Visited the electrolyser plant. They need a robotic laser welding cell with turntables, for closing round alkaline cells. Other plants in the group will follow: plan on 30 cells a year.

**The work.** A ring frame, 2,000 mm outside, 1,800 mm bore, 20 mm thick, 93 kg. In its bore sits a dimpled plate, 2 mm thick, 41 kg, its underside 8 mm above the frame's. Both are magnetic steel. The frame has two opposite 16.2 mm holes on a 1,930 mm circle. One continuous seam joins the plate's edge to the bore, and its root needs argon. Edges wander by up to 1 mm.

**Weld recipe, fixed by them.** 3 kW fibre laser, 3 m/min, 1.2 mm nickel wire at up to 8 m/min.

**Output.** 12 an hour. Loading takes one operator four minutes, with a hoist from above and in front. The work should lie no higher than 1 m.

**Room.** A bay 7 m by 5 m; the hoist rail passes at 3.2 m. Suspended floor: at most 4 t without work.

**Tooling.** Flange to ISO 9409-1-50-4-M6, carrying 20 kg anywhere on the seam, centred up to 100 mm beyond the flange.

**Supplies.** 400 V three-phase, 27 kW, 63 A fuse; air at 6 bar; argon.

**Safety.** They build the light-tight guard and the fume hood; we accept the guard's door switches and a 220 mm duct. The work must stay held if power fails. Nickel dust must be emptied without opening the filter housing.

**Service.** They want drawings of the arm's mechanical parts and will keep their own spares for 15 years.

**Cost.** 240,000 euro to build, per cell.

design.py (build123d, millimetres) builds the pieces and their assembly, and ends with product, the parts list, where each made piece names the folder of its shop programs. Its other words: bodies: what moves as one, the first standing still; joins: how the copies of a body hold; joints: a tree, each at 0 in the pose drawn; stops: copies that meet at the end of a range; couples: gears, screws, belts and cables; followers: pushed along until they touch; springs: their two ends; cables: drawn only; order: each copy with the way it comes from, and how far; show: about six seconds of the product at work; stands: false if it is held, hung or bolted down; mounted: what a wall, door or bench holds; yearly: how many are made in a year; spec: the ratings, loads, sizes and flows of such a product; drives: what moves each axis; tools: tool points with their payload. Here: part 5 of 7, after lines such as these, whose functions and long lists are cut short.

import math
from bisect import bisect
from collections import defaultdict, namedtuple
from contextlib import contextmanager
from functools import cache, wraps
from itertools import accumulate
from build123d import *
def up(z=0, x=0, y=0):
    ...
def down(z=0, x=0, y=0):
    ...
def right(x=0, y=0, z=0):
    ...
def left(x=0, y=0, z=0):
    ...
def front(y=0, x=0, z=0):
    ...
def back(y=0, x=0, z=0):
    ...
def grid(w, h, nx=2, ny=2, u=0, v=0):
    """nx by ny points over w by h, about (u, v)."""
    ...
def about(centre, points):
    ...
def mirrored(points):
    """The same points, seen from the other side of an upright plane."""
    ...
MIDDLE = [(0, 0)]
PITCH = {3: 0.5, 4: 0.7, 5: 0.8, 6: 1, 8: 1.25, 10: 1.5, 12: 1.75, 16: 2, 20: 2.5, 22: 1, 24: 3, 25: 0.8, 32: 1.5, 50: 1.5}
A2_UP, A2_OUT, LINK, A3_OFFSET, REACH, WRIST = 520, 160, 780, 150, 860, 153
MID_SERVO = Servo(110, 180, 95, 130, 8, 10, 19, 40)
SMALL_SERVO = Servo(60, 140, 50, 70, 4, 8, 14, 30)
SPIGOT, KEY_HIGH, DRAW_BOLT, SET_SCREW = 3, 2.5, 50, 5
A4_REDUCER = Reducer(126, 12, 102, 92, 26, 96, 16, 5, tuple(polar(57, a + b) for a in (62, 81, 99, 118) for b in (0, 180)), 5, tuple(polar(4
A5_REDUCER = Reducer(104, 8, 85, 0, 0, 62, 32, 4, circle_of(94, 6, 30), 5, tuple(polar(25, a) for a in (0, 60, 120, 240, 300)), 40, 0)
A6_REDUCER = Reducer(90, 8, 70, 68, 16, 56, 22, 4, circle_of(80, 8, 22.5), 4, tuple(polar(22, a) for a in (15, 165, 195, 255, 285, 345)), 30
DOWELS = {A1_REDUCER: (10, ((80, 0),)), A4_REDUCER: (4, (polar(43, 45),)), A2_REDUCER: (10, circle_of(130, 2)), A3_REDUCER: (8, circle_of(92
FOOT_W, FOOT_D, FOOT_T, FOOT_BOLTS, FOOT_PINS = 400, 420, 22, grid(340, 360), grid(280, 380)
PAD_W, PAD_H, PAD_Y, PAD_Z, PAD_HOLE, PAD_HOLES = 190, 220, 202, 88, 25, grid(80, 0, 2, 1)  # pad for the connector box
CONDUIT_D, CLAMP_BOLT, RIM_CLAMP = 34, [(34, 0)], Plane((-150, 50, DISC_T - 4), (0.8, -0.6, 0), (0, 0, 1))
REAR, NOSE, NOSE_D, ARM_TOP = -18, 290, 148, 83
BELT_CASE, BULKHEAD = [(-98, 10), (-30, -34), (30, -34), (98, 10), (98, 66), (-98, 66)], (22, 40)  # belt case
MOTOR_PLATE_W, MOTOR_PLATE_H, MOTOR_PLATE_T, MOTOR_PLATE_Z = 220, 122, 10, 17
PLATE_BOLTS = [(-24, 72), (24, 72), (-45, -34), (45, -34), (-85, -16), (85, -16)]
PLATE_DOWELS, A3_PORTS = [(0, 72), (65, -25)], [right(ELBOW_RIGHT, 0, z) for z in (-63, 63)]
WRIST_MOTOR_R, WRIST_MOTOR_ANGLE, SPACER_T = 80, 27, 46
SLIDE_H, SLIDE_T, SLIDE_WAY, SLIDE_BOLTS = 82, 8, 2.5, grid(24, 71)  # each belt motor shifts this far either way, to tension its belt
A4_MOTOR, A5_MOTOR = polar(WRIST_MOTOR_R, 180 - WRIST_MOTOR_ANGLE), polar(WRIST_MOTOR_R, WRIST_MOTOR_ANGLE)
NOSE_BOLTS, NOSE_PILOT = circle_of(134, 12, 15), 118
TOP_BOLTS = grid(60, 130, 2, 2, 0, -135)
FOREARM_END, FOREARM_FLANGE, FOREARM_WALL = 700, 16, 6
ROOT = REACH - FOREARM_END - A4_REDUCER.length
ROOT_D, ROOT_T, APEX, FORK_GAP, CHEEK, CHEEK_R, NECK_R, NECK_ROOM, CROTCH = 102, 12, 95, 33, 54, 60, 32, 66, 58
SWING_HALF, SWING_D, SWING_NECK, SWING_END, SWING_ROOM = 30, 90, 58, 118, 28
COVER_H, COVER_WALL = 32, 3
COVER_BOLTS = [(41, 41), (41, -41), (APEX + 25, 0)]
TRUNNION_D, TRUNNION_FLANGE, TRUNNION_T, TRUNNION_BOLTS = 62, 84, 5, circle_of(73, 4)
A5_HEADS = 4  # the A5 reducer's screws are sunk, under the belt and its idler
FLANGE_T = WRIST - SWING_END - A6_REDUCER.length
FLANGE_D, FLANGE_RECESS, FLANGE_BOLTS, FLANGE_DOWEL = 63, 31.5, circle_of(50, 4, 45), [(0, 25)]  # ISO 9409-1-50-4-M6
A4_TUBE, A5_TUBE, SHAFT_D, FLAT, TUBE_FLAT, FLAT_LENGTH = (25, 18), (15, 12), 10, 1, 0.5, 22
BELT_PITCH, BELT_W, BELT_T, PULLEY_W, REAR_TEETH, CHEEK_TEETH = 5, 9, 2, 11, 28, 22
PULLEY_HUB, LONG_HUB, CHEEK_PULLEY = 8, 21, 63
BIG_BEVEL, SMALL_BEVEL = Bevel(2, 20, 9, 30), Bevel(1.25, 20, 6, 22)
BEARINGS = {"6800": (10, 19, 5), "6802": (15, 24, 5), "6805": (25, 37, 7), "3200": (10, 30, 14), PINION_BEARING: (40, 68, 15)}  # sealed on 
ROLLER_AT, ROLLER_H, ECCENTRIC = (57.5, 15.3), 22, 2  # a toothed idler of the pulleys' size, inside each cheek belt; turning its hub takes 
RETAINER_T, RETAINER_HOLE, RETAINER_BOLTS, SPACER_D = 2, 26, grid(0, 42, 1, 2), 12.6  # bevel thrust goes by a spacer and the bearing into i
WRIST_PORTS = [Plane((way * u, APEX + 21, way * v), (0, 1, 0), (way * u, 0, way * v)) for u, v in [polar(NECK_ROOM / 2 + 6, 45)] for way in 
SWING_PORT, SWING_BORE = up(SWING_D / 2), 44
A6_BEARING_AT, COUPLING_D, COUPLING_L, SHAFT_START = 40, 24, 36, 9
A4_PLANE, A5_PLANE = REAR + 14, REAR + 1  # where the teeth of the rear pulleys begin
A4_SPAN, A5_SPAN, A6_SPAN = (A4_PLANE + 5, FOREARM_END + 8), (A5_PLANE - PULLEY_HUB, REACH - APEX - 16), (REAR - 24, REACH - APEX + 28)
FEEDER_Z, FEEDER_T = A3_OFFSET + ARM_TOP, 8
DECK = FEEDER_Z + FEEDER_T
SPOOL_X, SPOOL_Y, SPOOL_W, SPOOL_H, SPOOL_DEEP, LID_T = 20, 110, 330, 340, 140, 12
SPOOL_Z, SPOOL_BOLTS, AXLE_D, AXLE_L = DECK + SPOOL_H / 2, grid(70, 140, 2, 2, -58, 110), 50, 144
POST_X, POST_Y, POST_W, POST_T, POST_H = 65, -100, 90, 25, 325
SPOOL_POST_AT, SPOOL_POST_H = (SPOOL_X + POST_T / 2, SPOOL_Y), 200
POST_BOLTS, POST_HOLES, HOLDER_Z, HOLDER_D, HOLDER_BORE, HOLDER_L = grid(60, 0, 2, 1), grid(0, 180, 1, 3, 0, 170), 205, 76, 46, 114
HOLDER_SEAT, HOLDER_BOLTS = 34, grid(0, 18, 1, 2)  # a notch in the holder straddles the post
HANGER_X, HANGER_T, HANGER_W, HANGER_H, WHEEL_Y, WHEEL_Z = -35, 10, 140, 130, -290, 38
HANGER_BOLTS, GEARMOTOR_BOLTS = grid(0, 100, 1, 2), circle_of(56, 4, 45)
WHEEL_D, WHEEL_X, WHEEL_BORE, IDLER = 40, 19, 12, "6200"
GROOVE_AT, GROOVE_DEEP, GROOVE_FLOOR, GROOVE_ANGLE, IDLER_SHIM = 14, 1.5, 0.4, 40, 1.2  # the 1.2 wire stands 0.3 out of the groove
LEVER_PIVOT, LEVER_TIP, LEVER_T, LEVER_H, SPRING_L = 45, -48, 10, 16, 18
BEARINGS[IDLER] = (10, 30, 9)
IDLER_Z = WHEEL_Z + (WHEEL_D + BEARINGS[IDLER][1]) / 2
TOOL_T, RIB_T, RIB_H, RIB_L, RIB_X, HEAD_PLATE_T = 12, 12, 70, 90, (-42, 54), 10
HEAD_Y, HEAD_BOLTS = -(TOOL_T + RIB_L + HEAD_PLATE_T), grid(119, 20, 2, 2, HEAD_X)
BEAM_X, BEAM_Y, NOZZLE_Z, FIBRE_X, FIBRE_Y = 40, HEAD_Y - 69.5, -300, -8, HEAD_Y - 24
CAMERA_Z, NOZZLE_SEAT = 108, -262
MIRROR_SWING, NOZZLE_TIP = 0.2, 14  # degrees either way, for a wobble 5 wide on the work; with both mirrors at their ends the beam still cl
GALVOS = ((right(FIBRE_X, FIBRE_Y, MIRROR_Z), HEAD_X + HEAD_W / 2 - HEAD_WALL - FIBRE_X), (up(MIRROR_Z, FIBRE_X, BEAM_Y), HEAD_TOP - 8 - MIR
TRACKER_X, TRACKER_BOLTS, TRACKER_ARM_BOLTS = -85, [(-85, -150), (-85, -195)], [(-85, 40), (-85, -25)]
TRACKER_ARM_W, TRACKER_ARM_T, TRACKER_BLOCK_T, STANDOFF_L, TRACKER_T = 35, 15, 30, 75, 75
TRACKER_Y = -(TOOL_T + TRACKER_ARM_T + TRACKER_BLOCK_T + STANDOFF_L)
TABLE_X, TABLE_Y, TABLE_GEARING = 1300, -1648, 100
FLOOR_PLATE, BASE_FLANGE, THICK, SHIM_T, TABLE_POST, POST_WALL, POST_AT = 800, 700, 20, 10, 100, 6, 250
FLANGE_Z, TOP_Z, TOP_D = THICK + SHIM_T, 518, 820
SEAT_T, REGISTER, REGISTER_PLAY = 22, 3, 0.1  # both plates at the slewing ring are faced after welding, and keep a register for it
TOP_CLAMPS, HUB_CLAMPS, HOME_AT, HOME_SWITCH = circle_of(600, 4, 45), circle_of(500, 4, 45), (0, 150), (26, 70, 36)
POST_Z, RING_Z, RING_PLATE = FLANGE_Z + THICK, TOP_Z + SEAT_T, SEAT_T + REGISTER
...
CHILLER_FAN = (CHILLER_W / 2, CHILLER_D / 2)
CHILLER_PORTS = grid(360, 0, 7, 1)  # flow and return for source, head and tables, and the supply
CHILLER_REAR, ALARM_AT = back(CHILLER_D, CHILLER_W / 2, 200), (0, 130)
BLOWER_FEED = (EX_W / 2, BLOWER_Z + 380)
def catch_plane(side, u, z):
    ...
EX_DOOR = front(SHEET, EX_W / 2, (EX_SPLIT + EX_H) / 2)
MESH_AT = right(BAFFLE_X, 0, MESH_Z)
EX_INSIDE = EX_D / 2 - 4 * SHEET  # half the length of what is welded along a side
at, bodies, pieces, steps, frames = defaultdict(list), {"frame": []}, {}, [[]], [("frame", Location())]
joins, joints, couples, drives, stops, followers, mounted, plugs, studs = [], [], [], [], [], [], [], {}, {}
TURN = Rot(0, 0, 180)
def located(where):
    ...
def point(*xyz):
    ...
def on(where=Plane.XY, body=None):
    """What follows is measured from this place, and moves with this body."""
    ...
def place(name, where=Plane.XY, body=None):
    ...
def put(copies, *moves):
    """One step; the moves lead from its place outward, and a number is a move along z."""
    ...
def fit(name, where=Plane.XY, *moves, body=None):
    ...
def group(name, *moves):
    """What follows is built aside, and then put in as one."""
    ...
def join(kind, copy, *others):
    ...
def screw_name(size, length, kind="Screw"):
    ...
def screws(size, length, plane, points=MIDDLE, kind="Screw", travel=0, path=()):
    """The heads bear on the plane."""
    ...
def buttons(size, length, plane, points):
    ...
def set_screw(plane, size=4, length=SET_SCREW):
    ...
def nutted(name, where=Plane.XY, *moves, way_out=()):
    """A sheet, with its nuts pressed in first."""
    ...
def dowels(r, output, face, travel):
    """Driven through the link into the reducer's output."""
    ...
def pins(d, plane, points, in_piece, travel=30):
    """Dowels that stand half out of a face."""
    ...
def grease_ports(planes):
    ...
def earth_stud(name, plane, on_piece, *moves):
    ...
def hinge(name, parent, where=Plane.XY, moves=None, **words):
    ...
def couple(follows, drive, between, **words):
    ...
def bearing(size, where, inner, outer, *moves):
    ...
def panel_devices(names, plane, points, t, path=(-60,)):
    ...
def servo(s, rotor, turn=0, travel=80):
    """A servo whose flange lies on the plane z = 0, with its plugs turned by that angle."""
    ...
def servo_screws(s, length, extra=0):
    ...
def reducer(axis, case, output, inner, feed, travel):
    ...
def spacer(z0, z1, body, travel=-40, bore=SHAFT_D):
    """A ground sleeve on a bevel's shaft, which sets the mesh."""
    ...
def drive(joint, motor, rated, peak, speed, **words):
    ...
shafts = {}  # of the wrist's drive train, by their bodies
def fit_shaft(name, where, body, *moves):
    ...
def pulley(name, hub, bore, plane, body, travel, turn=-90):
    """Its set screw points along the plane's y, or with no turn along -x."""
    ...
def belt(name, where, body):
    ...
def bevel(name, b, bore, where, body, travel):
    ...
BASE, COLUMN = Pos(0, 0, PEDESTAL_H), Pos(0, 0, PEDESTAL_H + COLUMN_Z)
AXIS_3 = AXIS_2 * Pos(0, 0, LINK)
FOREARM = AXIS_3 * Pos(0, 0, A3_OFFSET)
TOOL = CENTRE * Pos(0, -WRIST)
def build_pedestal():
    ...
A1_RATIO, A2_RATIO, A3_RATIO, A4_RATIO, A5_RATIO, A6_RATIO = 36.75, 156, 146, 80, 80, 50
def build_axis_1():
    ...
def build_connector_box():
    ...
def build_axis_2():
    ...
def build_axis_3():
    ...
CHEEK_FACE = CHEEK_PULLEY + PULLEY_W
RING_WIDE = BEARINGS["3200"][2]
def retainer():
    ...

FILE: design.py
def build_wrist():
    """About the wrist centre; returns the A5 shaft, which the arm's rear bearing meets."""
    housing = fit("Wrist housing")
    pins(DOWELS[A4_REDUCER][0], back(ROOT), mirrored(DOWELS[A4_REDUCER][1]), housing)
    grease_ports(WRIST_PORTS)
    inner, outer = bearing("6800", back(APEX - 29), "A6 shaft", "wrist", 120)
    with on(Pos(0, APEX)):
        with group("A6 shaft", (0, 130, 0)):
            shaft = fit_shaft("A6 shaft", Plane((0, REACH - APEX - A6_SPAN[1], 0), (1, 0, 0), (0, 1, 0)), "A6 shaft")
            first = bevel("Small bevel", SMALL_BEVEL, SHAFT_D, front(), "A6 shaft", 60)
            with on(front()):
                spacer(SMALL_BEVEL.end, 29 - BEARINGS["6800"][2], "A6 shaft", 20)
        join("press", inner, shaft)
        join("press", outer, housing)
        with on(left()), group("A6 cross shaft", 90):
            shaft = fit_shaft("Cross shaft", Pos(0, 0, SHAFT_START) * Rot(0, 0, 90), "A6 cross")
            inner, outer = bearing("3200", up(CHEEK - RING_WIDE), "A6 cross", "wrist", 60)
            spacer(SMALL_BEVEL.end, CHEEK - RING_WIDE, "A6 cross")
            mate = bevel("Small mating bevel", SMALL_BEVEL, SHAFT_D, Rot(0, 0, 90), "A6 cross", -40)
        with on(left()):
            retainer()
            spacer(CHEEK, CHEEK_PULLEY, "A6 cross", 40)
        join("press", inner, shaft)
        join("press", outer, housing)
        couple("A6 shaft", "A6 cross", (first, mate), ratio=-1)
        with on(right()):
            mate = fit("Large mating bevel", Plane.XY, 1, (90, 0, 0), body="A5 cross")
            with group("A5 cross shaft", 90):
                shaft = fit_shaft("Cross shaft", up(SHAFT_START), "A5 cross")
                join("glue", mate, shaft)
                inner, outer = bearing("3200", up(CHEEK - RING_WIDE), "A5 cross", "wrist", 60)
                spacer(BIG_BEVEL.end, CHEEK - RING_WIDE, "A5 cross")
            retainer()
            spacer(CHEEK, CHEEK_PULLEY, "A5 cross", 40)
            with on(body="A5 cross"):
                screws(4, SET_SCREW, bevel_screw(BIG_BEVEL, SHAFT_D).offset(-FLAT), kind="Set screw", travel=60)
        join("press", inner, shaft)
        join("press", outer, housing)
        with on(back()), group("A5 shaft", 830):
            tube = fit_shaft("A5 shaft", up(REACH - APEX - A5_SPAN[1]), "A5 shaft")
            join("glue", fit("A6 bush", up(REACH - APEX - sum(A6_SPAN) / 2), 460, body="A5 shaft"), tube)
            front_inner, front_outer = bearing("6802", up(ROOT - APEX), "A5 shaft", "wrist", -60)
            spacer(BIG_BEVEL.end, ROOT - APEX, "A5 shaft", bore=A5_TUBE[0])
            first = bevel("Large bevel", BIG_BEVEL, A5_TUBE[0], Plane.XY, "A5 shaft", -40)
        couple("A5 shaft", "A5 cross", (first, mate), ratio=-1)
        hinge("A5 cross", "wrist", right())
        hinge("A6 cross", "wrist", left())
        hinge("A5 shaft", "wrist", back())
        hinge("A6 shaft", "wrist", front())
    with on(front(ROOT + A4_REDUCER.length)):
        _, output, generator = reducer("A4", "arm", "wrist", "wave generator", "A4 shaft", -830)
    join("press", front_inner, tube)
    join("press", front_outer, output)
    screws(5, 20, front(ROOT - ROOT_T), A4_REDUCER.out_bolts, travel=90)
    couple("A4 shaft", "A4", (generator, output), ratio=-A4_RATIO, unit=True)

    with on(body="swing"), group("swing frame", (0, -140, 0)):
        swing = fit("Swing frame")
        grease_ports([SWING_PORT])
    with on(left(CHEEK + A5_REDUCER.flange).location * TURN):
        _, output, generator = reducer("A5", "wrist", "swing", "wave generator", "A5 input", -60)
        screws(A5_REDUCER.screw, 12, down(A5_HEADS), A5_REDUCER.bolts)
    shafts["A5 input"] = generator
    couple("A5 input", "A5", (generator, output), ratio=-A5_RATIO, unit=True)
    with on(body="swing"):
        dowels(A5_REDUCER, output, left(SWING_HALF).location * TURN, 130)
        screws(5, 65, left(6 - SWING_HALF), mirrored(A5_REDUCER.out_bolts), travel=110)
    with on(left()):
        with group("trunnion", 80):
            trunnion = fit("Trunnion", up(CHEEK))
            inner, outer = bearing("6805", up(SWING_HALF - BEARINGS["6805"][2]), "wrist", "swing", -30)
            join("press", inner, trunnion)
            join("press", outer, swing)
            inner, outer = bearing("3200", up(CHEEK + TRUNNION_T - RING_WIDE), "A6 middle", "wrist", 30)
            join("press", outer, trunnion)
            join("press", inner, fit_shaft("Cross shaft", Pos(0, 0, SHAFT_START) * Rot(0, 0, 90), "A6 middle", 80))
            spacer(SMALL_BEVEL.end, CHEEK + TRUNNION_T - RING_WIDE, "A6 middle")
            mate = bevel("Small mating bevel", SMALL_BEVEL, SHAFT_D, Rot(0, 0, 90), "A6 middle", -40)
        fit("Trunnion retainer", up(CHEEK + TRUNNION_T))
        screws(4, 16, up(CHEEK + TRUNNION_T + RETAINER_T), TRUNNION_BOLTS)
        spacer(CHEEK + TRUNNION_T, CHEEK_PULLEY, "A6 middle", 40)
    with on(front(), "swing"):
        with group("A6 input", 130):
            shaft = fit_shaft("A6 input shaft", up(SHAFT_START), "A6 input")
            inner, outer = bearing("3200", up(A6_BEARING_AT), "A6 input", "swing", -60)
            spacer(SMALL_BEVEL.end, A6_BEARING_AT, "A6 input")
            first = bevel("Small bevel", SMALL_BEVEL, SHAFT_D, Plane.XY, "A6 input", -40)
        join("press", inner, shaft)
        join("press", outer, swing)
        fit("Bearing sleeve", up(A6_BEARING_AT + RING_WIDE), 90)
        with on(up(SWING_END)):
            _, output, generator = reducer("A6", "swing", "flange", "wave generator", "A6 input", 60)
            screws(A6_REDUCER.screw, 16, up(A6_REDUCER.flange), A6_REDUCER.bolts)
        with on(up(WRIST - FLANGE_T), "flange"):
            flange = fit("Tool flange")
            dowels(A6_REDUCER, output, Plane.XY, 40)
            screws(4, 16, up(FLANGE_T - 5), A6_REDUCER.out_bolts)
            join("press", fit("Dowel 6", up(3, *FLANGE_DOWEL[0])), flange)
    couple("A6 input", "A6", (generator, output), ratio=-A6_RATIO, unit=True)
    couple("A6 middle", "A6 input", (mate, first), ratio=-1)

    for side, hand, near, far in ((left, 1, "A5 input", "A5 cross"), (right, -1, "A6 middle", "A6 cross")):
        wheels = [pulley(name, PULLEY_HUB, SHAFT_D, side(hand * CHEEK_FACE, y), body, -40, -90 * (body != "A5 cross")) for name, y, body in (("Cheek pulley", APEX, far), ("Plain cheek pulley", 0, near))]
        loop = belt("Cheek belt", right(hand * (CHEEK_PULLEY + PULLEY_W / 2) - PULLEY_W / 2), "wrist")
        couple(far, near, wheels, belt=loop)
        with on((right if hand > 0 else left)(hand * CHEEK, *ROLLER_AT)):
            _, roller = put([place("Roller hub"), place("Tension roller", body=f"{far} roller")], 40)
            couple(f"{far} roller", near, (roller, wheels[1]), belt=loop)
            screws(4, 30, up(ROLLER_H, ECCENTRIC))
            hinge(f"{far} roller", "wrist")
        with on(right(CHEEK) if hand > 0 else left(-CHEEK).location * TURN):
            fit("Wrist cover")
            screws(3, 30, up(COVER_H - 8), COVER_BOLTS)
    hinge("A4", "arm", front(), "wrist", range=[-350, 350])
    hinge("A5", "wrist", right(), "swing", range=[-130, 130])
    hinge("A6", "swing", front(), "flange", range=[-350, 350])
    hinge("A4 shaft", "arm", front())
    hinge("A5 input", "wrist", right())
    hinge("A6 middle", "swing", left())
    hinge("A6 input", "swing", front())
    return tube


def build_forearm(housing):
    with on(FOREARM, "arm"):
        fit("Forearm", Plane.XY, (0, -60, 0))
        for u, v in NOSE_BOLTS:
            fit(screw_name(5, 25), front(-NOSE - FOREARM_FLANGE, u, v), 35, (u, v, 0))
        with group("A4 shaft", (0, 780, 0)):
            tube = fit_shaft("A4 shaft", front(-A4_SPAN[0]), "A4 shaft")
            join("glue", fit("A5 bush", front(-sum(A4_SPAN) / 2), 380, body="A4 shaft"), tube)
            inner, outer = bearing("6805", front(-BULKHEAD[0]), "A4 shaft", "arm", -50)
            a4_pulley = pulley("A4 pulley", PULLEY_HUB, A4_TUBE[0], back(-A4_PLANE - PULLEY_W), "A4 shaft", 40, 0)
            rear_inner, rear_outer = bearing("6802", back(-A4_SPAN[0]), "A5 shaft", "A4 shaft", 20)
        join("press", inner, tube)
        join("press", outer, housing)
        join("press", rear_outer, a4_pulley)
        with on(Pos(0, -REACH), "wrist"), group("wrist", (0, -840, 0)):
            join("press", rear_inner, build_wrist())
        screws(A4_REDUCER.screw, 25, front(-FOREARM_END - A4_REDUCER.flange), A4_REDUCER.bolts, travel=330)
        a5_pulley = pulley("A5 pulley", PULLEY_HUB, A5_TUBE[0], front(-A5_PLANE), "A5 shaft", -60, 0)
        belted = (("A4", A4_MOTOR, A4_PLANE, "Long motor pulley", LONG_HUB, a4_pulley), ("A5", A5_MOTOR, A5_PLANE, "Motor pulley", PULLEY_HUB, a5_pulley))
        loops = [belt("Rear belt", front(-level).location * Rot(0, 0, math.degrees(math.atan2(v, -u))), "arm") for _, (u, v), level, *_ in belted]
        pins(4, back(-REAR), PLATE_DOWELS, housing)
        fit("Motor plate", back(-REAR))
        screws(5, 20, back(MOTOR_PLATE_T - REAR), PLATE_BOLTS)
        flange = MOTOR_PLATE_T - REAR
        for loop, (axis, (u, v), level, name, hub, driven) in zip(loops, belted):
            with on(front(flange + SLIDE_T, -u, v)):
                with group(f"{axis} motor", -70):  # it enters the slack belt at the inner end of its slots, and is then drawn out
                    motor = servo(SMALL_SERVO, f"{axis} rotor", 90 - 90 * math.copysign(1, -u))
                    fit("Motor slide", down(SLIDE_T), -50)
                    servo_screws(SMALL_SERVO, 14)
                    wheel = pulley(name, hub, SMALL_SERVO.shaft, up(flange + SLIDE_T + level), f"{axis} rotor", 40, 0)
                screws(4, 16, down(), SLIDE_BOLTS)
                hinge(f"{axis} rotor", "arm")
            couple(f"{axis} rotor", f"{axis} shaft", (wheel, driven), belt=loop)
            drive(axis, motor, 63, 137, 430, **({"with": "A4"} if axis == "A5" else {}))
        with on(front(flange + SPACER_T)):
            with group("A6 motor", -80):
                motor = servo(SMALL_SERVO, "A6 shaft", 90)
                with on(up(SMALL_SERVO.shaft_length - 19), "A6 shaft"):
                    fit("Coupling")
                    set_screw(set_screw_at(SMALL_SERVO.shaft, 8))
                fit("Motor spacer", down(SPACER_T), -70)
            servo_screws(SMALL_SERVO, 60)
        drive("A6", motor, 33, 73, 630, **{"with": "A4"})


# ---------------------------------------------------------------- wire feeder and tool
HANGER = left(HANGER_X - HANGER_T, WHEEL_Y, DECK)  # its far face; u runs forward
SPRING_Z = IDLER_Z + LEVER_H / 2
HOLDER = front(POST_Y, POST_X + POST_W / 2 + HOLDER_SEAT, DECK + HOLDER_Z)
springs = []


def build_feeder():
    with on(AXIS_3, "arm"):
        with group("feeder", 60):
            fit("Feeder plate", up(FEEDER_Z))
            with on(up(DECK, POST_X, POST_Y)):
                fit("Post")
                buttons(6, 20, down(-FEEDER_T), POST_BOLTS)
                fit("Post cap", up(POST_H))
                screws(6, 20, up(POST_H + FEEDER_T), POST_BOLTS)
            holder = fit("Hose holder", HOLDER, (40, 0, 0))
            with on(HOLDER):
                join("press", holder, *(fit("Sleeve insert", end) for end in (up(HOLDER_L / 2), down(-HOLDER_L / 2))))
            screws(8, 100, left(POST_X - POST_W / 2, POST_Y, DECK + HOLDER_Z), HOLDER_BOLTS)
            fit("Hanger", right(HANGER_X, WHEEL_Y, DECK), (0, 40, 0))
            screws(5, 16, down(FEEDER_Z, *HANGER_AT), HANGER_BOLTS)
            with on(Pos(*SPOOL_POST_AT, DECK) * Rot(0, 0, 90)):
                fit("Spool post")
                screws(6, 20, down(-FEEDER_T), POST_BOLTS)
            with on(left(SPOOL_X, SPOOL_Y, SPOOL_Z)):
                nutted("Spool case", Plane.XY, (0, 40, 0), way_out=[(0, -160, 0)])
                with on(SPOOL_OUTLET):
                    fit("Wire eye", Plane.XY, 30)
                    fit("Panel nut", up(-SHEET - 5), -30, (0, 100, 0))
                fit("Spool axle", up(SHEET), 160)
                screws(8, 50, down(-POST_T))
                fit("Spool", up(SHEET), 160, body="spool")
                fit("Spool lid", up(SPOOL_DEEP))
                fit("Washer M6", up(SPOOL_DEEP + LID_T))
                buttons(6, 20, up(SPOOL_DEEP + LID_T + 1.6), MIDDLE)
                hinge("spool", "arm")
            screws(4, 12, down(FEEDER_Z), [(x, -y) for x, y in SPOOL_BOLTS])
            with on(HANGER):
                with on(up(-HANGER_T, 0, WHEEL_Z)):
                    motor = put([place("Gearmotor"), place("Gearmotor shaft", body="wire feed"), place("Gearmotor end")], -60)[:2]
                screws(4, 20, up(0, 0, WHEEL_Z), GEARMOTOR_BOLTS)
                with on(up(1, 0, WHEEL_Z), "wire feed"):
                    wheel = fit("Drive wheel")
                    set_screw(set_screw_at(WHEEL_BORE, 4.5))
                    hinge("wire feed", "arm")
                for hand in (1, -1):  # after the rolls, and before them
                    with on(up(0, -hand * LEVER_TIP, WHEEL_Z)):
                        with group(f"wire guide {len(at['Wire guide']) + 1}", 60):
                            fit("Wire guide")
                            for name, end in zip(("Liner socket", "Guide tip"), GUIDE_ENDS[::hand]):
                                fit(name, end, 20)
                        screws(4, 30, up(20), [(u - LEVER_TIP, v - WHEEL_Z) for u, v in GUIDE_BOLTS])
                with on(up(0.1, 0, IDLER_Z), "lever"):
                    with group("lever", 40):
                        fit("Lever", TURN)
                        fit("Idler shim", up(LEVER_T))
                        _, idler = bearing(IDLER, up(LEVER_T + IDLER_SHIM), "lever", "idler", 30)
                        screws(10, 20, up(LEVER_T + IDLER_SHIM + BEARINGS[IDLER][2]))
                    hinge("idler", "lever")
                fit("Shoulder screw", up(0, -LEVER_PIVOT, IDLER_Z))
                hinge("lever", "arm", up(0, -LEVER_PIVOT, IDLER_Z), range=[0, 2])  # the wire lifts it by 0.4; by hand it opens to thread the wire
                with on(back(SPRING_Z, -LEVER_TIP, LEVER_T / 2)):
                    springs.append({"copy": fit("Lever spring"), "from": ["lever", point(0, 0, 0)], "to": ["arm", point(0, 0, SPRING_L)]})
                    join("glue", "Wire guide-1", *screws(5, 45, up(SPRING_L)))  # low-strength thread locker keeps the spring's setting
        screws(6, 20, up(DECK), TOP_BOLTS)
    stops.append({"joint": "lever", "at": 0, "between": [idler, wheel]})
    couple("idler", "wire feed", (idler, wheel), friction=True)  # the wire runs between them, and turns the idler and the spool
    drives.append({"joint": "wire feed", "by": motor, "rated": 4, "peak": 10, "speed": 480, "brake": False})


def build_tool():
    with on(TOOL, "flange"):
        with on(front()):
            with group("tool plate", 60):
                plate = fit("Tool plate")
                join("press", fit("Centring ring", down(TOOL_T), -40), plate)
                pins(4, up(TOOL_T), RIB_DOWELS, plate)
                ribs = put([place("Tool rib", up(TOOL_T, x)) for x in RIB_X], 40)
                screws(6, 25, down(), RIB_HOLES)
            screws(6, 20, up(TOOL_T), FLANGE_BOLTS)
            with on(up(TOOL_T + RIB_L)):
                for rib, spot in zip(ribs, RIB_DOWELS):
                    pins(4, Plane.XY, [spot], rib)
                fit("Head plate")
                screws(6, 16, up(HEAD_PLATE_T - 6.2), RIB_HOLES)
            with on(Pos(RIB_X[1], 0, TOOL_T) * SLEEVE_CLAMP.location):
                fit("Sleeve clamp")
                screws(6, 16, up(6), CLAMP_BOLT)
            with group("tracker", (-120, 0, 0)):
                fit("Tracker arm", up(TOOL_T))
                fit("Tracker block", up(TOOL_T + TRACKER_ARM_T))
                put([place("Standoff", up(-TRACKER_Y - STANDOFF_L, *p)) for p in TRACKER_BOLTS], 40)
                put([place(name, Rot(-90, 0, 0)) for name in ("Seam tracker", "Tracker shield")], 40)
                screws(6, 130, down(TOOL_T), [(u, -v) for u, v in TRACKER_BOLTS])
            screws(6, 25, up(TOOL_T + TRACKER_ARM_T), TRACKER_ARM_BOLTS)
        head = [place("Head"), place("Head bezel", BEZEL), place("Head display", BEZEL.offset(9))]
        for k, (plane, _) in enumerate(GALVOS):
            name = f"mirror {k + 1}"
            head += [place(("Long galvo", "Short galvo")[k], plane), place("Mirror", plane, name)]
            hinge(name, "flange", plane, range=[-MIRROR_SWING, MIRROR_SWING])
            drives.append({"joint": name, "by": head[-2:], "rated": 0.02, "peak": 0.1, "speed": 3000, "brake": False})
        put(head, (0, -150, 0))
        screws(5, 16, front(HEAD_Y - 8), HEAD_BOLTS)
        fit("Camera", up(CAMERA_Z, BEAM_X, BEAM_Y))
        fit("Lens drawer", DRAWER)
        buttons(4, 12, DRAWER.offset(6), MIDDLE)
        fit("Air knife", KNIFE, (0, -90, 0))
        with on(KNIFE):
            set_screw(KNIFE_SCREW, 4, 6)
        fit("Gas nozzle", down(NOZZLE_SEAT, BEAM_X, BEAM_Y))
        with group("wire nozzle", -60):
            fit("Knuckle")
            fit("Wire nozzle", wire_plane())
        set_screw(KNUCKLE_SCREW)


# ---------------------------------------------------------------- turntables
HOOP_GAP = 180 / STATIONS + MAGNET_ANGLE

def build_table(number, x):
    table = f"table {number}"
    pinion_body, rotor = f"{table} pinion", f"{table} rotor"
    with on(Pos(x, TABLE_Y)):
        mounted.append(fit("Floor plate"))
        put([place("Shim", Pos(u, v, THICK)) for u, v in STAND_BOLTS], 40)
        with group(f"stand {number}", 80):
            flange = fit("Base flange", up(FLANGE_Z))
            posts = put([place("Cover post" if u < 0 else "Table post", Pos(u, v, POST_Z)) for u, v in grid(2 * POST_AT, 2 * POST_AT)], 40)
            middle = (POST_Z + TOP_Z) / 2
            panels = put([place("Side panel", side) for side in (front(-PANEL_AT, 0, middle), right(PANEL_AT, 0, middle), back(PANEL_AT, 0, middle))], 520)
            top = fit("Top plate", up(TOP_Z))
            for plate in (flange, top):
                join("weld", plate, *posts, *panels)
            earth_stud(table, down(TOP_Z, 120, 150), top, 20, (-600, 0, 0))
            fit("Window grommet", back(PANEL_AT, 0, middle).location * Pos(*WINDOW_AT, PANEL_T), 20)
            with on(up(TOP_Z)):
                put([place("Slip ring"), place("Slip ring rotor", body=table)], -620)
                screws(6, 35, up(RING_PLATE), SLIP_BOLTS)
                fit("Home switch", Pos(*HOME_AT, RING_PLATE) * Rot(0, 0, 90))
                screws(4, 30, down(), [(x, -y) for x, y in HOME_BOLTS])
            with on(up(TOP_Z, DRIVE_X)):
                with group(f"table drive {number}", -70, (-400, 0, 0)):
                    _, output, hub = put([place("Planetary"), place("Planetary output", body=pinion_body), place("Planetary input", body=rotor)])
                    with on(up(-PLANET_L)):
                        motor = servo(MID_SERVO, rotor)
                        servo_screws(MID_SERVO, 25)
                screws(8, 35, up(SEAT_T), DRIVE_BOLTS)
                with on(up(SEAT_T + PINION_Z), pinion_body):
                    pinion = fit("Table pinion")
                    fit("Pinion washer", up(PINION_SEAT))
                    screws(10, 25, up(PINION_SEAT + 4))
                hinge(pinion_body, "frame")
                hinge(rotor, "frame")
        screws(12, 45, up(POST_Z), STAND_BOLTS)
        fit("Cable plate", up(POST_Z), (-80, 0, 0))
        screws(10, 35, up(POST_Z + THICK), CABLE_PLATE_BOLTS)
        fit("Drive cover", up(middle), (-100, 0, 0))
        buttons(5, 8, left(-POST_AT - TABLE_POST / 2 - SHEET, 0, middle), COVER_SCREWS)
        with on(up(RING_Z)):
            _, ring = put([place("Slewing ring"), place("Ring gear", body=table)], 80)
            screws(12, 65, up(RING_H), RING_BOLTS)
        with on(body=table):
            sectors = [Rot(0, 0, FIRST_SECTOR + 360 * k / STATIONS) for k in range(STATIONS)]
            with group(f"carrier {number}", 80):
                hub_plate = fit("Hub plate", up(HUB_Z))
                spokes = put([place("Spoke", turn * Rot(0, 0, 180 / STATIONS) * front(0, 0, HUB_TOP).location) for turn in sectors], 40)
                decks = put([place("Deck sector", turn * Pos(0, 0, DECK_TOP - DECK_SHEET)) for turn in sectors], 40)
                join("weld", hub_plate, *spokes)
                for k, deck in enumerate(decks):
                    join("weld", deck, spokes[k], spokes[k - 1])
                stations = [turn * Rot(0, 0, MAGNET_ANGLE) * Pos(0, 0, DECK_TOP) for turn in sectors]
                magnets = put([place("Magnet" if k else "Magnet with port", station) for k, station in enumerate(stations)], 40)
                fit("Hose fitting", stations[0] * MAGNET_PORT.location)
                backing = put([place("Backing segment" if k else "Feed segment", Rot(0, 0, HOOP_GAP + 360 * k / STATIONS) * Pos(0, 0, DECK_TOP)) for k in range(STATIONS)], 40)
                put([*(place("Short rest", turn * Pos(*DECK_REST, DECK_TOP)) for turn in sectors), *(place("Tall rest", Pos(*p, HUB_TOP)) for p in HUB_RESTS)], 40)
                holes = [tuple((turn * Pos(*p)).position)[:2] for turn in sectors for p in deck_bolts()]
                screws(10, 20, down(DECK_TOP - DECK_SHEET), [(u, -v) for u, v in holes])
                screws(10, 40, down(HUB_Z - REGISTER), HUB_RESTS)
                screws(10, 20, down(HUB_Z - REGISTER, *HOME_AT))  # its head is the home switch's flag
                for name, turn in zip(("Locating pin", "Diamond pin"), sectors[1::4]):
                    with on(turn * Rot(0, 0, PIN_ANGLE) * Pos(PIN_R, 0, DECK_TOP)):
                        fit(name, Plane.XY, 40)
                        fit("Pin washer", down(-DECK_SHEET), 20)
                        screws(8, 20, down(-DECK_SHEET - 4))
                join("press", hub_plate, *put([place("Driver bush", Pos(*p, TOP_Z + SLIP_TOP)) for p in SLIP_DRIVERS], 40))
            screws(12, 40, up(HUB_TOP), HUB_BOLTS)
            screws(5, 40, up(HUB_TOP), SLIP_DRIVERS)
            join("press", fit("Service cap", up(HUB_TOP, DRIVE_X), 220), hub_plate)
            fit("Manifold", up(HUB_TOP), 220)
            screws(6, 45, up(HUB_TOP + 30), MANIFOLD_BOLTS)
            hoops = {WATER_R: fit("Water ring", Pos(0, 0, FRAME_Z - WATER_D / 2) * Rot(0, 0, HOOP_GAP), 140)}
            with on(Pos(0, 0, FRAME_Z - GAS_D / 2) * Rot(0, 0, HOOP_GAP)), group(f"gas ring {number}", 140):
                hoops[GAS_R], (end, heading) = fit("Gas ring"), hoop_end(GAS_R)
                join("solder", fit("Tube plug", Plane((end.X, -end.Y, 0), z_dir=(-heading.X, heading.Y, 0)), 14), hoops[GAS_R])
            for hoop in hoops.values():
                join("rests", hoop, *magnets, *backing)
            for r, d, hand in TAILS:
                join("crimp", fit("Water union" if r == WATER_R else "Gas union", Rot(0, 0, HOOP_GAP) * Pos(*tail_at(r, d, hand), TAIL_Z), -40), hoops[r])
            join("magnet", fit("Work frame", up(FRAME_Z)), *magnets)
            join("magnet", fit("Work plate", up(FRAME_Z + WORK_LIFT)), *magnets)
        hinge(table, "frame")
    couple(pinion_body, table, (pinion, ring), ratio=RING_TEETH / PINION_TEETH)
    couple(rotor, pinion_body, (hub, output), ratio=TABLE_GEARING, unit=True)
    drive(table, motor, 1900, 2800, 36)  # the peak is the drive's limit, set for the pinion's key


# ---------------------------------------------------------------- control cabinet and console
GRIP_BOLTS, HATCH_GRIP_BOLTS = grid(GRIP_SPAN, 0, 2, 1), grid(GRIP_SPAN, 0, 2, 1, 0, HATCH_GRIP)
GEAR_PANEL = front(GEAR_PANEL_Y, CAB_W / 2, GEAR_PANEL_Z)
BEACON_Z, TIER = 252, 60
UPRIGHT_L = ARM_Z - 70 + SOCKET - CAB_H - SWIVEL_H + SOCKET
DROP_L, BEAM_L = UPRIGHT_L + CAB_H - CONSOLE_Z - CONSOLE_H / 2, ARM_REACH - 2 * (135 - SOCKET)
CONSOLE = front(SWIVEL_AT[1], SWIVEL_AT[0] - ARM_REACH, CONSOLE_Z)


def cover(name, plane, bolts, size, grip=None, handle="Grip"):
    with on(plane):
        if grip:
            with group(name, 40):
                fit(name)
                fit(handle, up(SHEET, 0, grip[0][1]))
                buttons(4, 8, down(), [(u, -v) for u, v in grip])
        else:
            fit(name)
        buttons(size, 8, up(SHEET), bolts)


def swivel(plane, foot, socket, plate_t, length, paths):
    with on(plane):
        pair = put([place("Swivel foot", body=foot), place("Swivel socket", body=socket)], 60)
        with on(body=foot):
            for bolts, path in zip((SWIVEL_BOLTS[2:], SWIVEL_BOLTS[:2]), paths):
                screws(8, length, down(-SHEET - plate_t), bolts, path=path)
    return pair


def tube_screws(end, hand):
    """At a tube's end, which lies at that height: one screw clamps it, and one stands in its hole."""
    set_screw(socket_screw(end + hand * SOCKET / 2), 8, 10)
    buttons(8, 16, socket_screw(end + hand * LOCK_AT), MIDDLE)


def build_console():
    with on(CONSOLE, "console"):
        upper, lower = fit("Upper shell"), fit("Lower shell", TURN, (0, 40, 0))
        plate = fit("Console plate", back(CONSOLE_H / 2 - SHEET - CONSOLE_PLATE_T), (0, 160, 0))
        face, rear = nutted("Console front", up(CONSOLE_D / 2 - SHEET)), fit("Console back", up(-CONSOLE_D / 2), -40)
        join("weld", upper, lower, face, rear)
        for sheet in (lower, plate):
            join("weld", sheet, face, rear)
        pair = swivel(back(CONSOLE_H / 2), "console", "swing arm", CONSOLE_PLATE_T, 25, [[100, (0, -200, 0)]] * 2)  # the screws inside go in through the window
        for hand in (1, -1):
            with on(Plane((hand * CONSOLE_W / 2, 0, 40), (0, 0, -hand), (hand, 0, 0))):
                put([place("Handle end", Pos(0, -HANDLE_SPAN / 2)), place("Handle end", Pos(0, HANDLE_SPAN / 2) * TURN), place("Handle tube", back(12 - HANDLE_SPAN / 2, 0, HANDLE_OUT))], 40)
                screws(6, 12, down(-SHEET), grid(0, HANDLE_SPAN, 1, 2), path=[120, (-hand * 200, 0, 0)])
        with on(back(-CONSOLE_H / 2)):
            put([place("Shelf post", Pos(u, v, -SHELF_DROP)) for u, v in SHELF_POSTS], -40)
            for u, v in SHELF_POSTS:
                screws(6, 12, up(SHEET), [(u, v)], path=[100, (-u / 2, 0, 0), (0, 200, 0)])
            with on(Pos(0, 0, -SHELF_DROP) * TURN):
                with group("shelf", -40):
                    fit("Shelf")
                    fit("Keyboard", up(0, *KEYBOARD_AT))
                    buttons(4, 8, down(-SHELF_T), [(u, -v) for u, v in about(KEYBOARD_AT, KEYBOARD_BOLTS)])
                screws(6, 12, down(-SHELF_T), SHELF_POSTS)
        with on(up(CONSOLE_D / 2 + SHEET)):
            with group("console panel", 80):
                fit("Console panel", up(-SHEET))
                for size, (spans, (u, v)) in zip(("Large", "Small"), SCREENS):
                    join("glue", *put([place(f"{size} monitor", Pos(u, v)), place(f"{size} screen", Pos(u, v, 9))], 60))
                    buttons(4, 8, down(-SHEET, u, v), screen_bolts(spans, (0, 0)))
                names = ["Black button", "Green button", "Black button", "Red button", "Black button", "White button", "Stop button"]
                panel_devices(names, up(), CONSOLE_BUTTONS + [STOP_AT], SHEET)
            buttons(4, 8, up(), PANEL_BOLTS)
    return pair


def build_cabinet():
    with on(Pos(CABINET_AT)):
        with group("cabinet", 100):
            floor = fit("Cabinet floor")
            sides = nutted("Left side", Plane.XY, (-60, 0, 0)), nutted("Right side", Pos(CAB_W, 0), (60, 0, 0))
            panel = fit("Gear panel", GEAR_PANEL, (0, 900, 0))
            earth_stud("cabinet", GEAR_PANEL.location * Pos(*PANEL_STUD), panel, 20, (0, 900, 0))
            beam = fit("Roof beam", up(CAB_H - SHEET - ROOF_BEAM_T))
            for sheet in (floor, panel, beam, nutted("Cabinet roof", Plane.XY, 240)):
                join("weld", sheet, *sides)
            # Welded and coated, it is fitted out through the door and the open back
            mounted.extend(put([place("Castor", Pos(*p)) for p in CASTORS], -40))
            for x, y in CASTORS:
                screws(6, 12, up(FLOOR_Z), about((x, y), [(v, u) for u, v in CASTOR_BOLTS]), path=[30, (math.copysign(100, CAB_W / 2 - x), 0, 0), (0, math.copysign(150, y - CAB_D / 2), 0)])
            with on(up(FLOOR_Z, CAB_W / 2, SLOT_Y)):
                fit("Slot grommet", Plane.XY, 20, (0, 250, 0))
                fit("Relief rail", Plane.XY, 20, (0, 250, 0))
                screws(4, 10, down(-FLOOR_T), [(u, -v) for u, v in RAIL_BOLTS])
            with on(down(FLOOR_Z - FLOOR_T, CAB_W / 2 + GLAND_U, SLOT_Y)):
                fit("Cable gland")
                fit("Gland nut", up(-FLOOR_T - 5), -30, (0, -250, 0))
            fit("Desk plate", DESK)
            panel_devices(["White button"] * len(DESK_BUTTONS), DESK.offset(DESK_T), DESK_BUTTONS, SHEET + DESK_T, [-250, (0, -400, 0)])
            ways_out = [300, (0, 1000, 0)], [300, (0, -200, 0)]
            with on(up(CAB_H, *BEACON_AT)):
                put([place("Beacon stem"), *(place(f"Beacon {tier}", up(BEACON_Z + TIER * k)) for k, tier in enumerate(("green", "yellow", "red", "cap")))], 40)
                for bolt, path in zip(BEACON_BOLTS, ways_out):
                    screws(4, 8, down(-SHEET), [bolt], path=path)
            pivot = swivel(up(CAB_H, *SWIVEL_AT), "frame", "swing arm", ROOF_BEAM_T, 30, [[first, (100, 0, 0), out] for first, out in ways_out])
            panel_devices(["Isolator handle", "Guard socket"], right(CAB_W), [ISOLATOR_AT, GUARD_AT], SHEET, [-110, (-900, 0, 0)])
            with on(GEAR_PANEL):
                put([place(name, Pos(*p)) for name, (_, places) in SWITCHGEAR.items() for p in places], 300, (0, -120, 0), 700)
                screws(4, 10, down(-SHEET), [(u, -v) for name in SWITCHGEAR for u, v in switchgear_bolts(name)], travel=90)
            fit("Laser source", up(FLOOR_Z), 12, (0, -720, 0))
            screws(6, 12, down(FLOOR_Z - FLOOR_T), [(x, -y) for x, y in SOURCE_BOLTS])
            fit("Door switch", Pos(*DOOR_SWITCH_AT, FLOOR_Z) * Rot(0, 0, 90), 10, (-100, 0, 0))
            screws(4, 10, down(FLOOR_Z - FLOOR_T), [(x, -y) for x, y in DOOR_SWITCH_BOLTS])
            with on(body="door"), group("door", (25, 0, 0), (0, -60, 0)):
                door = fit("Door", back(-DOOR_D, CAB_W / 2, DOOR_Z))
                join("weld", fit("Door target", Pos(DOOR_SWITCH_AT[0], 0), (0, 40, 0)), door)
                earth_stud("door", back(SHEET - DOOR_D, CAB_W / 2 + DOOR_STUD, DOOR_Z), door)
                with on(front(-DOOR_D, CAB_W / 2 + LATCH_AT[0], DOOR_Z + LATCH_AT[1])):
                    latch = put([place("Latch"), place("Latch handle", body="latch")], 50)
                    put([place("Panel nut", up(-SHEET - 5))], -40)
                    with on(body="latch"):
                        fit("Latch tongue", up(-LATCH_L), -40)
                        fit("Washer M6", down(-LATCH_L - SHEET), 20)
                        screws(6, 12, down(-LATCH_L - SHEET - 1.6))
                    hinge("latch", "door", range=[0, 90], holds_by=latch)
            for z in HINGE_Z:
                with on(Pos(HINGE_X, -DOOR_D, z)):
                    lower, upper = put([place("Hinge pin"), place("Hinge socket", body="door")], (0, -40, 0))
                join("weld", lower, sides[1])
                join("weld", upper, door)
            hinge("door", "frame", Pos(HINGE_X, -DOOR_D, HINGE_Z[0]), range=[0, 120], after={"latch": 90}, holds_by="hand", lifts_off=True)
            cover("Flap", HEADER, FLAP_BOLTS, 4, GRIP_BOLTS)
            cover("Hatch", HATCH, HATCH_BOLTS, 4, HATCH_GRIP_BOLTS)
            with on(back(CAB_D, CAB_W / 2, (CAB_Z + CAB_H) / 2)):
                with group("back cover", 60):
                    fit("Back cover")
                    fit("Sleeve gland", up(SHEET, *BACK_GLAND))
                    fit("Sleeve gland nut", up(-5, *BACK_GLAND), -30)
                buttons(5, 8, up(SHEET), BACK_BOLTS)
        with on(Pos(*SWIVEL_AT), "swing arm"):
            fit("Upright", up(CAB_H + SWIVEL_H - SOCKET), 80)
            tube_screws(CAB_H + SWIVEL_H - SOCKET, 1)
            with on(Pos(0, 0, ARM_Z) * TURN):
                fit("Elbow", Plane.XY, 80)
                tube_screws(SOCKET - 70, -1)
                fit("Beam", right(135 - SOCKET), 80)
                set_screw(back(ELBOW / 2, 135 - SOCKET / 2), 8, 10)
            with on(Pos(-ARM_REACH, 0, ARM_Z)):
                fit("Elbow", Plane.XY, (-80, 0, 0))
                set_screw(back(ELBOW / 2, 135 - SOCKET / 2), 8, 10)
                fit("Drop tube", Pos(0, 0, SOCKET - 70 - DROP_L) * TURN, -80)
                tube_screws(SOCKET - 70, -1)
            hinge("swing arm", "frame", range=[-120, 30], holds_by=pivot)  # between the stops that are set in the swivel
        with group("console", -80):
            pivot = build_console()
        with on(CONSOLE.location * back(CONSOLE_H / 2).location, "swing arm"):
            tube_screws(SWIVEL_H - SOCKET, 1)
            hinge("console", "swing arm", range=[-150, 150], holds_by=pivot)


# ---------------------------------------------------------------- service units
CHILLER_FEET = grid(CHILLER_W - 90, CHILLER_D - 90, 2, 2, *CHILLER_FAN)
EX_MIDDLE, MANHOLE_AT = (EX_W / 2, EX_D / 2), front(0, EX_W / 2, MANHOLE_Z)


def build_chiller():
    with on(Pos(CHILLER_AT)):
        feet = [place("Chiller castor", Pos(*p)) for p in CHILLER_FEET]
        fan = [place("Fan guard", up(CHILLER_H, *CHILLER_FAN)), place("Fan wheel", up(CHILLER_H, *CHILLER_FAN), "chiller fan")]
        inside = [place(name, up(CHILLER_Z + 3, u, v)) for name, u, v in (("Compressor", 150, 160), ("Water tank", 430, 400), ("Pump", 160, 400), ("Pump", 160, 540))]
        with on(CHILLER_REAR):
            inside += [*(place("Flow switch", Pos(*p)) for p in mirrored(CHILLER_PORTS[1::2])), place("Alarm socket", Pos(*ALARM_AT))]
        put([place("Chiller"), place("Chiller grille"), *(place("Chiller grip", front(0, CHILLER_W / 2 + u, 695)) for u in (-140, 140)), *feet, *fan, *inside], 100)
        hinge("chiller fan", "frame", up(CHILLER_H, *CHILLER_FAN))
    mounted.extend(feet)
    drives.append({"joint": "chiller fan", "by": fan, "rated": 2.5, "peak": 5, "speed": 8100, "brake": False})


def build_controller():
    with on(Pos(CONTROLLER_AT)):
        controls = [place(name, front(-1, 69, z)) for name, z in (("Mains switch", 820), ("Controller stop", 745), ("Controller key", 645), ("Controller key", 535), ("Controller key", 425))]
        controls += [place("Controller key", front(-1, 102, 478)), place("Controller key", front(-1, 40, 478)), place("Controller flap", front(-1, 69, 325))]
        mounted.append(put([place("Controller plinth"), place("Controller"), place("Controller panel", front(2, 69, 574)), place("Controller lock", front(0, 190, 550)),
                            place("Drive unit", front(CONTROLLER_D - 93, CONTROLLER_W / 2, 620)), *controls], 100)[0])


def build_extractor():
    with on(Pos(EXTRACTOR_AT)), group("extractor", 100):
        left_side = nutted("Extractor left side")
        decks = [fit("Extractor floor", up(0, *EX_MIDDLE), (80, 0, 0))]
        decks += [nutted(name, up(z, *EX_MIDDLE), (80, 0, 0)) for name, z in (("Tube sheet", TUBE_SHEET_Z), ("Blower deck", BLOWER_Z), ("Lid frame", EX_H - SHEET - FLOOR_T))]
        earth_stud("extractor", up(BLOWER_Z + FLOOR_T, EX_W - 110, EX_D - 100), decks[2], 20, (200, 0, 0))
        with on(up(0, *EX_MIDDLE)):
            chute = Pos(SHEET - EX_W / 2, 0)
            join("weld", left_side, fit("Dust chute", chute, (80, 0, 0)), nutted("Spark baffle", Pos(-EX_W / 2, 0), (120, 0, 0)))
            join("weld", decks[0], *put([place("Drawer runner", back(-EX_INSIDE, u, FLOOR_T + RUNNER / 2)) for u, _ in RUNNERS], 40))
        with group("extractor side", (120, 0, 0)):
            right_side = nutted("Extractor right side")
            join("weld", right_side, fit("Dust chute", Pos(*EX_MIDDLE) * TURN * chute, (80, 0, 0)))
        with on(EX_DOOR):
            rails = [nutted("Door rail", Pos(0, v, -SHEET), 40) for v in sorted({v for _, v in EX_DOOR_RIVETS})]
        rear = fit("Extractor back", front(EX_D), -60)
        walls = nutted("Extractor front", front(SHEET)), rear
        join("weld", walls[0], *decks[:2])
        join("weld", rear, *decks[:3])
        for sheet in (*decks, *walls):
            join("weld", sheet, left_side, right_side)
        join("weld", rails[0], walls[0])
        join("weld", rails[1], decks[-1])
        join("weld", left_side, fit("Inlet flange", left(0, *INLET_AT)), fit("Inlet", left(0, *INLET_AT)))
        mounted.append(decks[0])
        for name, spot in zip(("Blower gland", "Small gland", "Small gland"), (BLOWER_FEED, *PULSE_FEEDS)):
            with on(back(EX_D, *spot)):
                fit(name)
                fit("Gland nut", up(-SHEET - 5), -900)
        with on(up(TUBE_SHEET_Z + FLOOR_T, *EX_MIDDLE)):  # in through the door, over its rail; the screws go in through the manhole
            fit("Filter monitor", Pos(*MONITOR_AT), 86, (0, -720, 0))
            fit("Pulse cleaner", Plane.XY, 86, (0, -450, 0))
            for size, length, bolts in ((4, 10, MONITOR_BOLTS), (6, 12, PULSE_BOLTS)):
                for u, v in bolts:
                    screws(size, length, down(-FLOOR_T, u, v), path=[TUBE_SHEET_Z - MANHOLE_Z, (-u, 20, 0), (0, 700, 0)])
        with on(Pos(0, EX_D / 2) * MESH_AT.location):
            way_in = EX_W / 2 - BAFFLE_X, (0, MANHOLE_Z - MESH_Z, 0), (-800, 0, 0)
            fit("Spark mesh", Plane.XY, *way_in)
            screws(5, 16, up(MESH[2]), MESH_BOLTS, path=way_in)
        with on(front(0, EX_W / 2, BIN_Z)):
            fit("Drawer gasket")
            with group("dust drawer", BIN_D + 20):
                join("weld", fit("Dust drawer", Pos(0, -BIN_H / 2, GASKET_GAP - BIN_D / 2) * Rot(-90, 0, 0)), fit("Drawer front", up(GASKET_GAP)))
            put([place("Star knob", Pos(u, v, GASKET_GAP + FLOOR_T)) for u, v in BIN_KNOBS], 30)
        for u, v in CARTRIDGES:
            with on(up(TUBE_SHEET_Z, *about(EX_MIDDLE, [(u, v)])[0])):
                way_in = -100, (-u / 5, 0, 0), MANHOLE_Z + CARTRIDGE_L / 2 - TUBE_SHEET_Z + 100, (u / 5 - u, 0, 0), (0, -640, 0)
                fit("Cartridge", Plane.XY, *way_in)
                put([place(screw_name(6, 12), down(-4, *p)) for p in CARTRIDGE_BOLTS], -CARTRIDGE_L - 100, (-u, 0, 0), way_in[-1])
        with on(up(BLOWER_Z + FLOOR_T, *EX_MIDDLE)):
            fit("Blower", Plane.XY, 700)
            screws(6, 16, up(6), BLOWER_BOLTS)
        with on(up(EX_H - SHEET, *EX_MIDDLE)):
            with group("extractor lid", 60):
                join("weld", fit("Extractor lid"), fit("Outlet", up(SHEET)))
            buttons(5, 8, up(SHEET), EX_TOP_BOLTS)
        cover("Extractor door", EX_DOOR, EX_DOOR_BOLTS + EX_DOOR_RIVETS, 5, EX_HANDLE_BOLTS, "Extractor handle")
        with on(MANHOLE_AT):
            fit("Hatch gasket")
            fit("Manhole cover", up(GASKET_GAP))
            fit("Manhole frame", up(GASKET_GAP + SHEET))
            buttons(5, 16, up(GASKET_GAP + SHEET + MANHOLE_T), MANHOLE_BOLTS)
        for catch in CATCHES:
            fit("Catch", catch_plane(*catch))
            buttons(4, 8, catch_plane(*catch).offset(3), MIDDLE)


build_pedestal()
with group("arm", 80):
    build_axis_1()
with on(BASE):
    screws(16, 45, up(FOOT_T), FOOT_BOLTS)
build_connector_box()
build_axis_2()
build_forearm(build_axis_3())
build_feeder()
build_tool()
build_table(1, -TABLE_X)
build_table(2, TABLE_X)
build_cabinet()
build_chiller()
build_controller()
build_extractor()


# ================================================================ what each piece is
S235, DC01, C45, SS304, A356, AL6061, AL5052 = "mild steel S235", "steel DC01", "steel C45", "stainless steel 304", "aluminium A356", "aluminium 6061-T6", "aluminium 5052-H32"
CRMO, S355 = "alloy steel 42CrMo4", "structural steel S355"
STEEL, ORANGE, WHITE, LIGHT_GREY, BLACK = "steel", "#f26a1b paint", "#e8e8e8 paint", "#cfd0d1 paint", "#1a1a1a paint"
LARGE, MEDIUM, SMALL = (f"servo motor 400 V {rating}, with brake, resolver and shaft seal" for rating in ("3 kW, 9.5 N m", "1.5 kW, 4.8 N m", "600 W, 1.9 N m"))
A1_UNIT, A2_UNIT, A3_UNIT = f"hollow cycloidal reducer size 120C on a 330 flange, {A1_RATIO}:1, main bearing for 3920 N m", f"cycloidal reducer size 160N, {A2_RATIO}:1", f"cycloidal reducer size 60N, {A3_RATIO}:1"
A4_UNIT, A5_UNIT, A6_UNIT = (f"strain wave reducer {size}, {ratio}:1, with cross-roller bearing" for size, ratio in (("size 25 hollow", A4_RATIO), ("size 25 flat", A5_RATIO), ("size 20", A6_RATIO)))
PLANET_UNIT, RING_UNIT = f"planetary gearbox size 140, {TABLE_GEARING}:1", f"ball slewing ring 790 with internal gear, module {RING_MODULE}, {RING_TEETH} teeth"
SLIP_UNIT, FEED_UNIT = "slip ring and rotary union, 12 ways of 24 V 20 A, 3 passages", "servo gearmotor 48 V 100 W, 30:1, with encoder"
HEAD, TRACKER = "wobble laser welding head for a 3 kW beam, QBH, water-cooled, with two galvo motors 15 V", "laser seam tracker 24 V 10 W"
BEACON, LATCH, SWIVEL = "signal tower 24 V 6 W, three lamps and buzzer", "quarter-turn latch with detent and key lock", "support arm swivel with friction brake, system 60"
MAGNET = "electro-permanent holding magnet 210 x 135, 24 V 2 A pulse, 4 kN"
ROLLER, BREAKER = "eccentric belt tension roller, toothed HTD 5M, 22 teeth, on sealed ball bearings", "main switch and circuit breaker 400 V 63 A, with lockable side handle"
CHILLER, CONTROLLER = "two-circuit water chiller 400 V 4 kW, with fan motor and flow alarm", "six-axis robot controller 400 V 7 kVA"


def made(material, finish):
    return {"material": material, "finish": finish}


def bought(name, grams, finish=STEEL, material=STEEL, *maker, **words):
    """maker: the function and sizes of a unit that has threads."""
    holes = [f for f in maker[0].features.get(maker[1:], []) if isinstance(f, Hole) and f.kind in ("tap", "stud")] if maker else []
    threads = [{"male": f.kind == "stud", "d": f.d, "pitch": PITCH[f.d], "from": list(f.plane.from_local_coords(p)), "to": list(f.plane.from_local_coords((*p, -f.depth)))}
               for f in holes for p in f.points]
    return {"bought": name, "grams": grams, "finish": finish, "material": material, **({"threads": threads} if threads else {}), **words}


# ================================================================ cables and hoses
# 400 V 3~ 63 A: mains, main breaker (locked off from outside), branch breakers. Unswitched: controller 16 A, chiller 10 A, power supply 4 A, magnet controller 4 A, and by the third contactor the blower 8 A.
# Through the two safety contactors: the drive supply 2 A (fused inside), and back to their own breakers the laser source 20 A and the table drives 2 x 6 A.
# Earth: from the mains to the earth bar, and from it to studs on cabinet, door, pedestal, both tables and extractor; the bought units have a core in their leads, and the motors' cores earth the links.
# Water: three loops from the chiller, to the source, by cabinet and head sleeve to the head, and to both tables' unions. Argon and air: from the works' lines by the valve island to the head;
# argon also to the tables' manifolds, and air to the extractor's pulse cleaner.
# Cooling alarm: a flow switch in each return, in series with the chiller's level and temperature contacts, holds two contacts shut at the alarm socket: one in the laser's interlock, one to the PLC. Both open without power.
# Extractor: the filter monitor has 24 V 1 A from the PLC, fires the two pulse valves as the pressure across the cartridges rises, and reports a blinded filter.
# Console, by five leads through the swing arm: video and touch panel from the computer, 24 V 1.3 A from the power supply, six buttons to the PLC, and the stop button to the safety relay.
# Controller: six drives with 24 V brake outputs, by the motor cable to the base. A1 and A2 7 A (21 A peak, 2.5 mm2), A3 4 A (12 A), A4 to A6 2 A (6 A) in the harness.
# Data cable: 24 V 0.3 A and RS-485 at 10 Mbit/s to the resolver board, which reads the six resolvers on J2 to J7 together, with 16 bits, every 125 us.
# Table drives: power with brake, and resolver lead, to each table's servo. Feeder drive: 48 V 4 A from the drive supply, by the head sleeve. Home switches: to the PLC.
# 24 V 20 A from the power supply, 10 A used: PLC, safety relay, computer, console, beacon, coils, table brakes, camera, tracker, and by the slip rings the valves.
# Magnet controller: its own 24 V 20 A, one table at a time; a 16 A pulse by the slip ring grips, and a reversed one lets go, on the PLC's command.
# Head supply: 24 V 4 A from the drive supply, and from it 15 V 5 A for both galvos, by the head sleeve, which also holds the fibre, water, gas and the leads of camera and tracker.
# Process: PLC to laser source (emission gate, power 0 to 10 V, ready, fault) and to the controller (fieldbus); camera and tracker to the computer, and its seam correction to the controller (Ethernet).
# Two channels each into the safety relay: console stop, controller stop, door switch, and the guard's doors by the guard socket.
# It opens both safety contactors (laser, tables, wire feed, galvos), the blower's contactor, the laser's interlock and the controller's stop input, and tells the PLC; the magnets keep holding.
cables, LIES = [], 15  # height of those on the floor
GREY, BLUE, EARTH, RUBBER = "#c8c9ca plastic", "#9db8d8 plastic", "#9cb42c plastic", "black rubber"
CABINET, CHILLER_PLACE, CONTROLLER_PLACE, EXTRACTOR = (Pos(p) for p in (CABINET_AT, CHILLER_AT, CONTROLLER_AT, EXTRACTOR_AT))


def via(body, where, *corners):
    return [(body, (located(where) * Pos(*corner)).position) for corner in corners]


def cable(d, finish, *legs, bend=4):
    """Straight runs between the corners, which are rounded at bend diameters where there is room."""
    route = [corner for leg in legs for corner in leg]
    runs = [b[1] - a[1] for a, b in zip(route, route[1:])]
    wanted = [0, *(bend * d * math.tan(math.radians(a.get_angle(b)) / 2) for a, b in zip(runs, runs[1:])), 0]
    room = [min(1, 0.96 * run.length / max(a + b, 1)) for run, a, b in zip(runs, wanted, wanted[1:])]
    through = [(*route[0], runs[0])]
    for k, ((body, corner), before, after) in enumerate(zip(route[1:], runs, runs[1:])):
        cut = wanted[k + 1] * min(room[k:k + 2])
        through += [(body, corner + run.normalized() * side * cut, run) for side, run in ((-1, before), (1, after))][:1 + (cut > 1)]
    through.append((*route[-1], runs[-1]))
    cables.append({"d": d, "finish": finish, "through": [[body, [round(v, 1) for v in p], [round(v, 3) for v in run.normalized()]] for body, p, run in through]})


def abreast(route, shift):
    """The corners of a lead that lies in a bundle, and starts so far from its middle."""
    runs = [(b[1] - a[1]).normalized() for a, b in zip(route, route[1:])]
    corners = []
    for (body, corner), before, after in zip(route, [runs[0], *runs], [*runs, runs[-1]]):
        shift = shift - before * (shift.dot(before + after) / before.dot(before + after))
        corners.append((body, corner + shift))
    return corners


def plug(rotor, k, body, out=35):
    return via(body, plugs[rotor][k], (0, 0, out), (0, 0, 0))


# From their grommets all leads lie in a loose turn round the inside of the base, and then rise through axis 1: over a metre takes its twist, at under 180 degrees a metre
HARNESS_LOOP = [(-40, 120, PAD_Z - 2), (-140, 55, 65), (-140, -118, 45), (132, -125, 45), (132, 0, 45), (-10, 0, 45)]
LEAD_LOOP = [(40, 85, PAD_Z - 3), (-122, 60, 112), (-122, -112, 112), (118, -112, 112), (118, 0, 102), (11, 0, 102)]
HARNESS_RISE = [(-10, 0, 146), (-36, 140, 120)]
# The conduit crosses axes 2 and 3 at the link's windows, so that they ask no length of it, and slides freely in the link; its loops are wide enough to bend at three diameters over both ranges
CONDUIT_LOW = [(-250, 65, -131)]
CONDUIT_LINK = [(-192, -12, 23), (-192, -29, 344), (-180, -37, 586), (-273, 71, 700)]
CONDUIT_HIGH = [(-249, -37, 37), (-372, -362, 82)]
HARNESS_LEAD, CONDUIT_LEADS = 100, (84, 81)  # from the clamps to the next corners
